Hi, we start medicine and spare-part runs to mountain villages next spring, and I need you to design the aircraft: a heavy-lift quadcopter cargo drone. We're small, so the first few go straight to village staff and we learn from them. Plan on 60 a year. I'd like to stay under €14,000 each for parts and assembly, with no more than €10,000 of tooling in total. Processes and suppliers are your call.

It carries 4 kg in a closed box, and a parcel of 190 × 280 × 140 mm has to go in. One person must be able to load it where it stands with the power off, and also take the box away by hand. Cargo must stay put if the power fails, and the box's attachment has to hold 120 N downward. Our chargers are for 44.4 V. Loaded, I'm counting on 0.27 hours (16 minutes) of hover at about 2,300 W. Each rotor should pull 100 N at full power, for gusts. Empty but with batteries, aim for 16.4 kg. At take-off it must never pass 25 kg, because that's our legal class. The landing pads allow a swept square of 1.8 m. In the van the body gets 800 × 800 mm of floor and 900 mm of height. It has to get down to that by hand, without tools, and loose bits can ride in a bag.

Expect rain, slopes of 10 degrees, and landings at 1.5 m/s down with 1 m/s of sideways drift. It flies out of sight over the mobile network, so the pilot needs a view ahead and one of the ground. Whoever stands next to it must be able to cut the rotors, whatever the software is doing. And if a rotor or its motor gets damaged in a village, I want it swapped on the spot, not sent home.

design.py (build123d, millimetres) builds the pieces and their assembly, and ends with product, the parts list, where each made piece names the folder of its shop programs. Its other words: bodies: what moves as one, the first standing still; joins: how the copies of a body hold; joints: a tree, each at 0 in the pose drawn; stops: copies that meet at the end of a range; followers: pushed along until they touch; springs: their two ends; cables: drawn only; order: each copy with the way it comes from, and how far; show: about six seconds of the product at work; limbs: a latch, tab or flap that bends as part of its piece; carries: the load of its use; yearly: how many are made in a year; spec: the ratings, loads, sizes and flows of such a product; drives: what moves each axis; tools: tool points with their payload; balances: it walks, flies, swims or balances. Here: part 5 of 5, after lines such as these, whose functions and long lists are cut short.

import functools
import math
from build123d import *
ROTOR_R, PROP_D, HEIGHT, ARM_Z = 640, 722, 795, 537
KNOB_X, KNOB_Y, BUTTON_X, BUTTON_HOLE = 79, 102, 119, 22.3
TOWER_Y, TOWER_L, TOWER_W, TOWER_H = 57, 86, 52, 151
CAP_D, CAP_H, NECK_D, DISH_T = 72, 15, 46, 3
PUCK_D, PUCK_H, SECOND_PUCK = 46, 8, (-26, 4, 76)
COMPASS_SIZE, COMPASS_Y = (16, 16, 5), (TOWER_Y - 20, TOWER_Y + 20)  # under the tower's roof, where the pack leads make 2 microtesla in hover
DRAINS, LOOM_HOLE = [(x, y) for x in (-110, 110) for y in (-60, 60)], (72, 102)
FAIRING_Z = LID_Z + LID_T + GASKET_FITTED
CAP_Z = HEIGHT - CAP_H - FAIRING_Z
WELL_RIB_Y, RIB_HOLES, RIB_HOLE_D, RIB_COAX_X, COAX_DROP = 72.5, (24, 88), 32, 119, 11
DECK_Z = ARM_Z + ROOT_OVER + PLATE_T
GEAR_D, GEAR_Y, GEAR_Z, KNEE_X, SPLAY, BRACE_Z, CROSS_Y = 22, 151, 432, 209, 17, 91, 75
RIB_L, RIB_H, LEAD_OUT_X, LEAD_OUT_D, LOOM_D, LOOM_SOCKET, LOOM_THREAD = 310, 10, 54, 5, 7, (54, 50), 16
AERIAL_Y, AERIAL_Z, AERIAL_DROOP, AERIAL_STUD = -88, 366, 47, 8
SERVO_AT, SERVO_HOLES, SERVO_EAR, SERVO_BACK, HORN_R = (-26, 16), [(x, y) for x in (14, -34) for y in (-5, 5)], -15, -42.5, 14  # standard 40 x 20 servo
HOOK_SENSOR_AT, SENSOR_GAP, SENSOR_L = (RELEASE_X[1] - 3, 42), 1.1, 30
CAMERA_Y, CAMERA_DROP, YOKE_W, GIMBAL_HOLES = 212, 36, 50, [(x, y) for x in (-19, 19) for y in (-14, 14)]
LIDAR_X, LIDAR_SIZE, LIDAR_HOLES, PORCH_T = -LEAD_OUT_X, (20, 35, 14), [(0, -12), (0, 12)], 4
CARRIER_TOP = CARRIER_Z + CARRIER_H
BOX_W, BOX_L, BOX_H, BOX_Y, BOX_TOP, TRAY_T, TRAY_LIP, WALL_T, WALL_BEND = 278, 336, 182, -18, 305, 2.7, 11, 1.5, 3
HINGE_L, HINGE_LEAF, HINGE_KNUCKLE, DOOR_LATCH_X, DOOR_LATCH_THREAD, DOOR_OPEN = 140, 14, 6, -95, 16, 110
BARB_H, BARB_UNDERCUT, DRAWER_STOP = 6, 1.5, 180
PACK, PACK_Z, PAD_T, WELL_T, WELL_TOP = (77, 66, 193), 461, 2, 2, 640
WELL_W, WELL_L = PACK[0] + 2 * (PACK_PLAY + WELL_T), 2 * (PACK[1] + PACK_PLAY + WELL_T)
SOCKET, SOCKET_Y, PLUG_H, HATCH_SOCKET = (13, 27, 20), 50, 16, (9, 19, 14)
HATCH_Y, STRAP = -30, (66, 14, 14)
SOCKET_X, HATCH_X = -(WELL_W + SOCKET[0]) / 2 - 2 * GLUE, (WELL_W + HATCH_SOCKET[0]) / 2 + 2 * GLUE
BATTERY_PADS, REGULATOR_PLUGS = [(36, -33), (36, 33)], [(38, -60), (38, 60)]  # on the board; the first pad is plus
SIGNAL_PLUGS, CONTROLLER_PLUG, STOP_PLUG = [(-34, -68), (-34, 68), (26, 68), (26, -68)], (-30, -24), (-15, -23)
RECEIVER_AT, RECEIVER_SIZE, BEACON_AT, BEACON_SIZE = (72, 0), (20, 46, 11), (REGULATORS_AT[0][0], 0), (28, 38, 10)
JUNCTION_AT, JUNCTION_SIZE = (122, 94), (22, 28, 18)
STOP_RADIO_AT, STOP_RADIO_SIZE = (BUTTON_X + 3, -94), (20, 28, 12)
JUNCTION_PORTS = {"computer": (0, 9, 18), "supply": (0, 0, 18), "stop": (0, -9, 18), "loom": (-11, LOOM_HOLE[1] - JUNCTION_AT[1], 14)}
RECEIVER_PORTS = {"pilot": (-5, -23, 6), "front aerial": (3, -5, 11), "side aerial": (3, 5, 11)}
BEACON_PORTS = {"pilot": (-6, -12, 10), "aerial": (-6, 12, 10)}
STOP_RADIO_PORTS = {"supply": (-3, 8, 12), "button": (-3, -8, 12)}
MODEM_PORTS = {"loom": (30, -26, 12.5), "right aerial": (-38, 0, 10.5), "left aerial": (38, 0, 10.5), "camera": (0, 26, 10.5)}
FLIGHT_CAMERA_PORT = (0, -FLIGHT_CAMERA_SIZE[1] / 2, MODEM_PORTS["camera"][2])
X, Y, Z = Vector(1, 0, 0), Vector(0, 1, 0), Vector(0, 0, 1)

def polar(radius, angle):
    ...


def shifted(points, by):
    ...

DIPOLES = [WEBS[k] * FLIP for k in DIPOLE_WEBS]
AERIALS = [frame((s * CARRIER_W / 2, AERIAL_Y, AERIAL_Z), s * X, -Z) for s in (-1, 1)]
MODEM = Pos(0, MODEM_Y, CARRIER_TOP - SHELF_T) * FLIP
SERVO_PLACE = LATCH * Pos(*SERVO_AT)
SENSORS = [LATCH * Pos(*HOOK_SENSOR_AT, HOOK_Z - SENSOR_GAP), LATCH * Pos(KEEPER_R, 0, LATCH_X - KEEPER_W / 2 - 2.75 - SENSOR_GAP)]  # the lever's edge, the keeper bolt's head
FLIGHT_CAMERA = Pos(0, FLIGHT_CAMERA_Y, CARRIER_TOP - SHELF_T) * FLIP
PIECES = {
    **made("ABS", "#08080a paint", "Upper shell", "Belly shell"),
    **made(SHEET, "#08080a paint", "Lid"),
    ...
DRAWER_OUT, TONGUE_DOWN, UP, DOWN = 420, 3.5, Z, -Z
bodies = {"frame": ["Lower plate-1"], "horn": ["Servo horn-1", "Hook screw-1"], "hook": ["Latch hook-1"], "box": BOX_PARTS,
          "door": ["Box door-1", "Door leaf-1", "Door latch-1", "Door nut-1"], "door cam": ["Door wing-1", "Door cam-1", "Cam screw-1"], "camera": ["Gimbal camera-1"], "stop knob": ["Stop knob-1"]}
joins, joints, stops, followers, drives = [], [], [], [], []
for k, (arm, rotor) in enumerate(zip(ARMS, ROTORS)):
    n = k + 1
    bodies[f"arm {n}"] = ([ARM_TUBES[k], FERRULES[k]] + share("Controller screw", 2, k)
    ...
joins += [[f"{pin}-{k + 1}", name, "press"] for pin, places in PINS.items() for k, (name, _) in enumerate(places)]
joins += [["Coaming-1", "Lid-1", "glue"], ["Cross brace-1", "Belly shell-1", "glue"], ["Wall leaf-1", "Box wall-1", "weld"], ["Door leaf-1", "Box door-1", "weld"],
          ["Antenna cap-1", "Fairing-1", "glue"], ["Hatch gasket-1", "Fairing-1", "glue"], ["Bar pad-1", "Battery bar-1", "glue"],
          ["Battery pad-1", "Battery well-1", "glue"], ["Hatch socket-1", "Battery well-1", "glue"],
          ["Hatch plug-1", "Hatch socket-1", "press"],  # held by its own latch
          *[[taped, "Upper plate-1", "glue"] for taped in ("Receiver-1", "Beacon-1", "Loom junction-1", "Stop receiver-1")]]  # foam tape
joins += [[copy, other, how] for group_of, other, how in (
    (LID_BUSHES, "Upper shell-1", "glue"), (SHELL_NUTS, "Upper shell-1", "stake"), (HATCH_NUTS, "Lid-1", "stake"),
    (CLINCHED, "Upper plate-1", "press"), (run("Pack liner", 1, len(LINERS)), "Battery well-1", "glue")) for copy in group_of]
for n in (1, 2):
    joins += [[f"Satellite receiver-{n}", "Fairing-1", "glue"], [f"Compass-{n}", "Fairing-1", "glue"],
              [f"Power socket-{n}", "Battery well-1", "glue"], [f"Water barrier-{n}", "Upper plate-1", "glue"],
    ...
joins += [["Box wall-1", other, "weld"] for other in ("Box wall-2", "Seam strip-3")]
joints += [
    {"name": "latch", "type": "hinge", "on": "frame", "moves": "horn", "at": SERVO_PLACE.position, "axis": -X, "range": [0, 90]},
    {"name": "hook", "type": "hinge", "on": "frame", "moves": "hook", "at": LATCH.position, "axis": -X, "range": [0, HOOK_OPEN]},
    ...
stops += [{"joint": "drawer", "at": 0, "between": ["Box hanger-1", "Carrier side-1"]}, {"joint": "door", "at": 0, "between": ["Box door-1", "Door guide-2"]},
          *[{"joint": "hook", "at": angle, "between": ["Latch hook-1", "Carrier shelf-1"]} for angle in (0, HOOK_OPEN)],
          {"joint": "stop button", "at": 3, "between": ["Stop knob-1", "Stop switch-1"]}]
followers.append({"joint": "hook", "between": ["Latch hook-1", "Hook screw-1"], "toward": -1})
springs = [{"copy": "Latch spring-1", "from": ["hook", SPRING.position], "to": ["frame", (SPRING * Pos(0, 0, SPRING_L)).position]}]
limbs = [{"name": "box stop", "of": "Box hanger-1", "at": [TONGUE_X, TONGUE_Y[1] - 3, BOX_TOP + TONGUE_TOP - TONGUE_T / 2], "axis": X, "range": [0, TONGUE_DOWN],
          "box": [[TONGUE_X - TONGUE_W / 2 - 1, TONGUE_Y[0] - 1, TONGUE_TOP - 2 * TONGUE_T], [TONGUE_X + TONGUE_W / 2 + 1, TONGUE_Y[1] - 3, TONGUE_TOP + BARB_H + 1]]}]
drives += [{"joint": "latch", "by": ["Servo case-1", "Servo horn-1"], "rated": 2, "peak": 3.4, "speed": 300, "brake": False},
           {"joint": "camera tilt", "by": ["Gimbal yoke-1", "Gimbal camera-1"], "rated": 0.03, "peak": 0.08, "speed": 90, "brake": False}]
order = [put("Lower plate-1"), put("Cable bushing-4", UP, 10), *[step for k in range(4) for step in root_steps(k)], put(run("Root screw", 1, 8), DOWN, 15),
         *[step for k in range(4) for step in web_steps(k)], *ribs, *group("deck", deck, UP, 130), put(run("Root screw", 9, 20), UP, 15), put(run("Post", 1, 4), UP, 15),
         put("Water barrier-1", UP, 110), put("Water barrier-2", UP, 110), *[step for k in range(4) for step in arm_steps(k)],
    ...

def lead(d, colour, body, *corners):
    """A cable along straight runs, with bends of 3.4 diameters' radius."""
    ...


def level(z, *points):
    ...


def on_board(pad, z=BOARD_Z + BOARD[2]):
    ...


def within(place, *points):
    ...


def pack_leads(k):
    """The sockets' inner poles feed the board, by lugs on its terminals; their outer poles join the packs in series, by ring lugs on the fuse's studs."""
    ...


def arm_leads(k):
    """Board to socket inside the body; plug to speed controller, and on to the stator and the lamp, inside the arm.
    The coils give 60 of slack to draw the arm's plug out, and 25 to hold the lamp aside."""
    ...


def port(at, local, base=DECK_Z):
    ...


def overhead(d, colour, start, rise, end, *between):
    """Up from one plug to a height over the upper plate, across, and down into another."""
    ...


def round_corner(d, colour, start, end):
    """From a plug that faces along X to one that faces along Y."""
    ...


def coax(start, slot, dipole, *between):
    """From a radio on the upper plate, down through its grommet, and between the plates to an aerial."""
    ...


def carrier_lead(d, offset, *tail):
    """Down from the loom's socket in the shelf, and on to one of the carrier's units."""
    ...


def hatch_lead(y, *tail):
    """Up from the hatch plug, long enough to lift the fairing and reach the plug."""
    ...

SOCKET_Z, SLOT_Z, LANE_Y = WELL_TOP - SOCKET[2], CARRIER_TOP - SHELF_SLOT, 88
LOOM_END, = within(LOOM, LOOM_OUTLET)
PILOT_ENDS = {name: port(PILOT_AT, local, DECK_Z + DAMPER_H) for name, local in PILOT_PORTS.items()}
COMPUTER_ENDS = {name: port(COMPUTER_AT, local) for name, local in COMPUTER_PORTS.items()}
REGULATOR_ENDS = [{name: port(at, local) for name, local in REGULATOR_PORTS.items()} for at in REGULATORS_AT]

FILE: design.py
RECEIVER_ENDS = {name: port(RECEIVER_AT, local) for name, local in RECEIVER_PORTS.items()}
BEACON_ENDS = {name: port(BEACON_AT, local) for name, local in BEACON_PORTS.items()}
JUNCTION_ENDS = {name: port(JUNCTION_AT, local) for name, local in JUNCTION_PORTS.items()}
STOP_RADIO_ENDS = {name: port(STOP_RADIO_AT, local) for name, local in STOP_RADIO_PORTS.items()}
MODEM_ENDS = dict(zip(MODEM_PORTS, within(MODEM, *MODEM_PORTS.values())))
LENS_END, = within(FLIGHT_CAMERA, FLIGHT_CAMERA_PORT)

# Supply and wiring
#   Packs: two of 6S 22 Ah in series, 44.4 V, joined through the 150 A main fuse;
#     anti-spark plugs to screwed lugs on the power board. Leads to regulators and units are sheathed, and hold both poles and the signals.
#   Motor rail: 44.4 V behind the board's four switch transistors; to each arm an XT60 plug and 12 AWG, 39 A at most.
#     Rotors 1 to 4: an 80 A speed controller in each arm, three phase leads on a keyed plug to the stator; no brake or encoder.
#     Each arm's grey pair carries the throttle signal only. Its lamp takes 12 V 20 mA from the speed controller's limited output.
#   Stop button: opening its first contact for 0.1 s drops the board's latch and cuts all four rotors, whatever the flight controller does;
#     the controller is told, and disarms. Shorter chatter is bridged, and the button's lead ends in a latching plug.
#     Releasing it starts no rotor: only a new arming pulse through the second contact precharges the motor rail and sets the latch.
#     The stop receiver's closed contact lies in series with the first; a coded command from a hand-set opens it for 0.5 s, a lost signal doesn't.
#     Its third contact lies in the 12 V of the latch servo and the gimbal, 2.4 A; the cargo latch stays shut without power.
#   Regulator 1, ahead of the stop, on a 4 A fuse: 5 V 5 A for the stop receiver, on a lead of its own, and for the flight controller;
#     through the controller's limited ports also for the pilot's receiver
#     (two dipoles), the beacon (one dipole; its lead brings the position too) and, by the hatch plug, both satellite receivers and both compasses.
#   Regulator 2, likewise: 5 V for the flight controller's second input, 12 V for the computer, and a lead with both to the loom's junction.
#   Loom, 17 cores, from the junction to its plug on the carrier, with the computer's signals and three rails, each on cores of its own:
#     5 V 0.1 A for the rangefinder; 12 V 0.5 A for the latch sensors and the modem, with its two aerials, whose USB port gives the flight camera 5 V;
#     and 12 V behind the stop button for the gimbal and the latch servo (2 A at most, on paired cores).
#   Latch sensors, 12 V, in series on one input: the box counts as locked only with its keeper home and the hook within 4 degrees of shut.
cables = [
    *pack_leads(0), *pack_leads(1), *[cable for k in range(4) for cable in arm_leads(k)],
    *[overhead(4, "red", on_board(plug), 30, regulator["feed"], (-WELL_W / 2, s * LANE_Y), (WELL_W / 2, s * LANE_Y))
      for plug, regulator, s in zip(REGULATOR_PLUGS, REGULATOR_ENDS, (-1, 1))],
    overhead(4, "grey", on_board(CONTROLLER_PLUG), 52, PILOT_ENDS["board"]),
    overhead(3, "grey", PILOT_ENDS["computer"], 40, COMPUTER_ENDS["pilot"], (56, -WELL_L / 2), (56, WELL_L / 2)),
    lead(3, "yellow", "frame", on_board(STOP_PLUG), *level(DECK_Z + 52, on_board(STOP_PLUG)[:2], (-56, LANE_Y), (70, LANE_Y)),
         *level(DECK_Z + 32, (BUTTON_X, 36), (BUTTON_X, 10.5))),
    round_corner(3, "red", PILOT_ENDS["supply"], REGULATOR_ENDS[0]["front"]),
    round_corner(3, "red", COMPUTER_ENDS["supply"], REGULATOR_ENDS[1]["rear"]),
    round_corner(2, "grey", PILOT_ENDS["receiver"], RECEIVER_ENDS["pilot"]),
    overhead(3, "red", PILOT_ENDS["second supply"], 44, REGULATOR_ENDS[1]["top"], (92, -100), (92, 20)),
    overhead(2, "grey", PILOT_ENDS["beacon"], 35, BEACON_ENDS["pilot"]),
    coax(BEACON_ENDS["aerial"], polar(1.2, 90), DIPOLES[0], (RIB_COAX_X, 50), (RIB_COAX_X, 84), (70, 124), (24, 118)),
    coax(RECEIVER_ENDS["front aerial"], polar(1.2, 210), DIPOLES[1], (RIB_COAX_X, -50), (RIB_COAX_X, -84), (70, -124), (24, -118)),
    coax(RECEIVER_ENDS["side aerial"], polar(1.2, 330), DIPOLES[2]),
    overhead(4, "black", PILOT_ENDS["hatch"], 46, (HATCH_X, HATCH_Y, WELL_TOP - HATCH_SOCKET[2]), (HATCH_X, -WELL_L / 2 - 6)),
    hatch_lead(HATCH_Y + 4, *level(FAIRING_Z + 58, (HATCH_X - 10, 62), (-36, 62), (-36, 38), (0, 38)), (0, TOWER_Y, FAIRING_Z + 110), (0, TOWER_Y, FAIRING_Z + CAP_Z + DISH_T)),
    hatch_lead(HATCH_Y - 4, *level(FAIRING_Z + 62, (10, -48), (-44, -44), (-44, -22), (20, -22)),
               *level(FAIRING_Z + SECOND_PUCK[2] - 5, (20, SECOND_PUCK[1]), (SECOND_PUCK[0] + PUCK_D / 2, SECOND_PUCK[1]))),
    *[lead(1.4, "black", "frame", *level(FAIRING_Z + TOWER_H - 5, (0, y - s * COMPASS_SIZE[1] / 2), (0, TOWER_Y + 4 * s)), (0, TOWER_Y + 4 * s, FAIRING_Z + CAP_Z + DISH_T))
      for y, s in zip(COMPASS_Y, (-1, 1))],
    overhead(4, "black", COMPUTER_ENDS["junction"], 44, JUNCTION_ENDS["computer"]),
    overhead(4, "red", REGULATOR_ENDS[1]["middle"], 33, JUNCTION_ENDS["supply"]),
    overhead(2, "red", REGULATOR_ENDS[0]["top"], 30, STOP_RADIO_ENDS["supply"]),
    lead(3, "yellow", "frame", STOP_RADIO_ENDS["button"], *level(DECK_Z + 40, STOP_RADIO_ENDS["button"][:2], (BUTTON_X, -10.5))),
    lead(3, "yellow", "frame", JUNCTION_ENDS["stop"], *level(DECK_Z + 40, JUNCTION_ENDS["stop"][:2], *shifted([polar(r, 55) for r in (28, 10.5)], (BUTTON_X, 0)))),
    lead(LOOM_D, "black", "frame", JUNCTION_ENDS["loom"], (*LOOM_HOLE, JUNCTION_ENDS["loom"][2]),  # a loop over the shelf gives the plug and the isolators slack
         *level(LOOM_END.Z, LOOM_HOLE, (4, 60), (4, -4), (LOOM_END.X, -4)), LOOM_END),
    carrier_lead(3, (4, 2), *level(SLOT_Z, (LEAD_OUT_X + 4, 120), (LEAD_OUT_X, GEAR_Y), (LEAD_OUT_X, CAMERA_Y - 26)), *level(SLOT_Z - 4, (LEAD_OUT_X, CAMERA_Y), (YOKE_W / 2, CAMERA_Y))),
    *[carrier_lead(1.8, (-5, v), *level(SLOT_Z, (36, y), (x, y), (x, 186)), *level(CARRIER_TOP - LIDAR_SIZE[2] / 2, (x, 186), (x, CAMERA_Y - LIDAR_SIZE[1] / 2)))
      for v, x, y in ((1, LIDAR_X + 1, 26), (-2, LIDAR_X - 1, 22))],
    carrier_lead(3, (4, -2), *within(SERVO_PLACE, (0, 0, SERVO_BACK - 14), (0, 0, SERVO_BACK))),
    carrier_lead(3, (-1, 4), (50, 80, SLOT_Z + 2), *within(SENSORS[0], (0, 0, -SENSOR_L - 16), (0, 0, -SENSOR_L))),
    carrier_lead(3, (0, 0), *within(SENSORS[1], (0, 0, -SENSOR_L - 13), (0, 0, -SENSOR_L))),
    carrier_lead(3, (0, -5), (MODEM_ENDS["loom"].X, 0, SLOT_Z + 6), MODEM_ENDS["loom"] + 20 * Y, MODEM_ENDS["loom"]),
    lead(3, "black", "frame", LENS_END, MODEM_ENDS["camera"]),
    *[lead(2, "black", "frame", MODEM_ENDS[end], *within(aerial, (0, 0, -AERIAL_STUD))) for end, aerial in zip(("right aerial", "left aerial"), AERIALS)]]

ROTOR_NAMES = [f"rotor {n}" for n in range(1, 5)]
product = {
    "name": "PD4B-M cargo quadcopter", "yearly": 60, "balances": True,
    "pieces": PIECES, "bodies": bodies, "joins": joins, "joints": joints, "stops": stops, "followers": followers, "springs": springs, "limbs": limbs,
    "drives": drives, "cables": cables, "order": order,
    "tools": [{"on": "Box floor-1", "at": [0, BOX_Y, BOX_TOP - BOX_H + TRAY_T], "payload_kg": 4}],
    "carries": [{"on": ["Box floor-1"], "newtons": 40}],
    "show": [{"move": {**{name: 1440 for name in ROTOR_NAMES}, "camera tilt": 90}, "seconds": 3, "steady": True},
             {"move": {"latch": 90}, "seconds": 0.5}, {"move": {"drawer": DRAWER_STOP - 5}, "seconds": 1}, {"move": {"drawer": 0}, "seconds": 1},
             {"move": {"latch": 0, "camera tilt": 0, "door latch": 90}, "seconds": 0.5}, {"move": {"door": DOOR_OPEN}, "seconds": 0.8}],
    "spec": {"grams": 16400,
             "size": [None, None, HEIGHT], "volts": 44.4, "watts": 2300, "run_hours": 0.27,
             "loads": [{"on": "Box hanger-1", "newtons": 120, "way": DOWN}, {"on": "Motor mount-1", "newtons": 100, "way": UP}]},
}
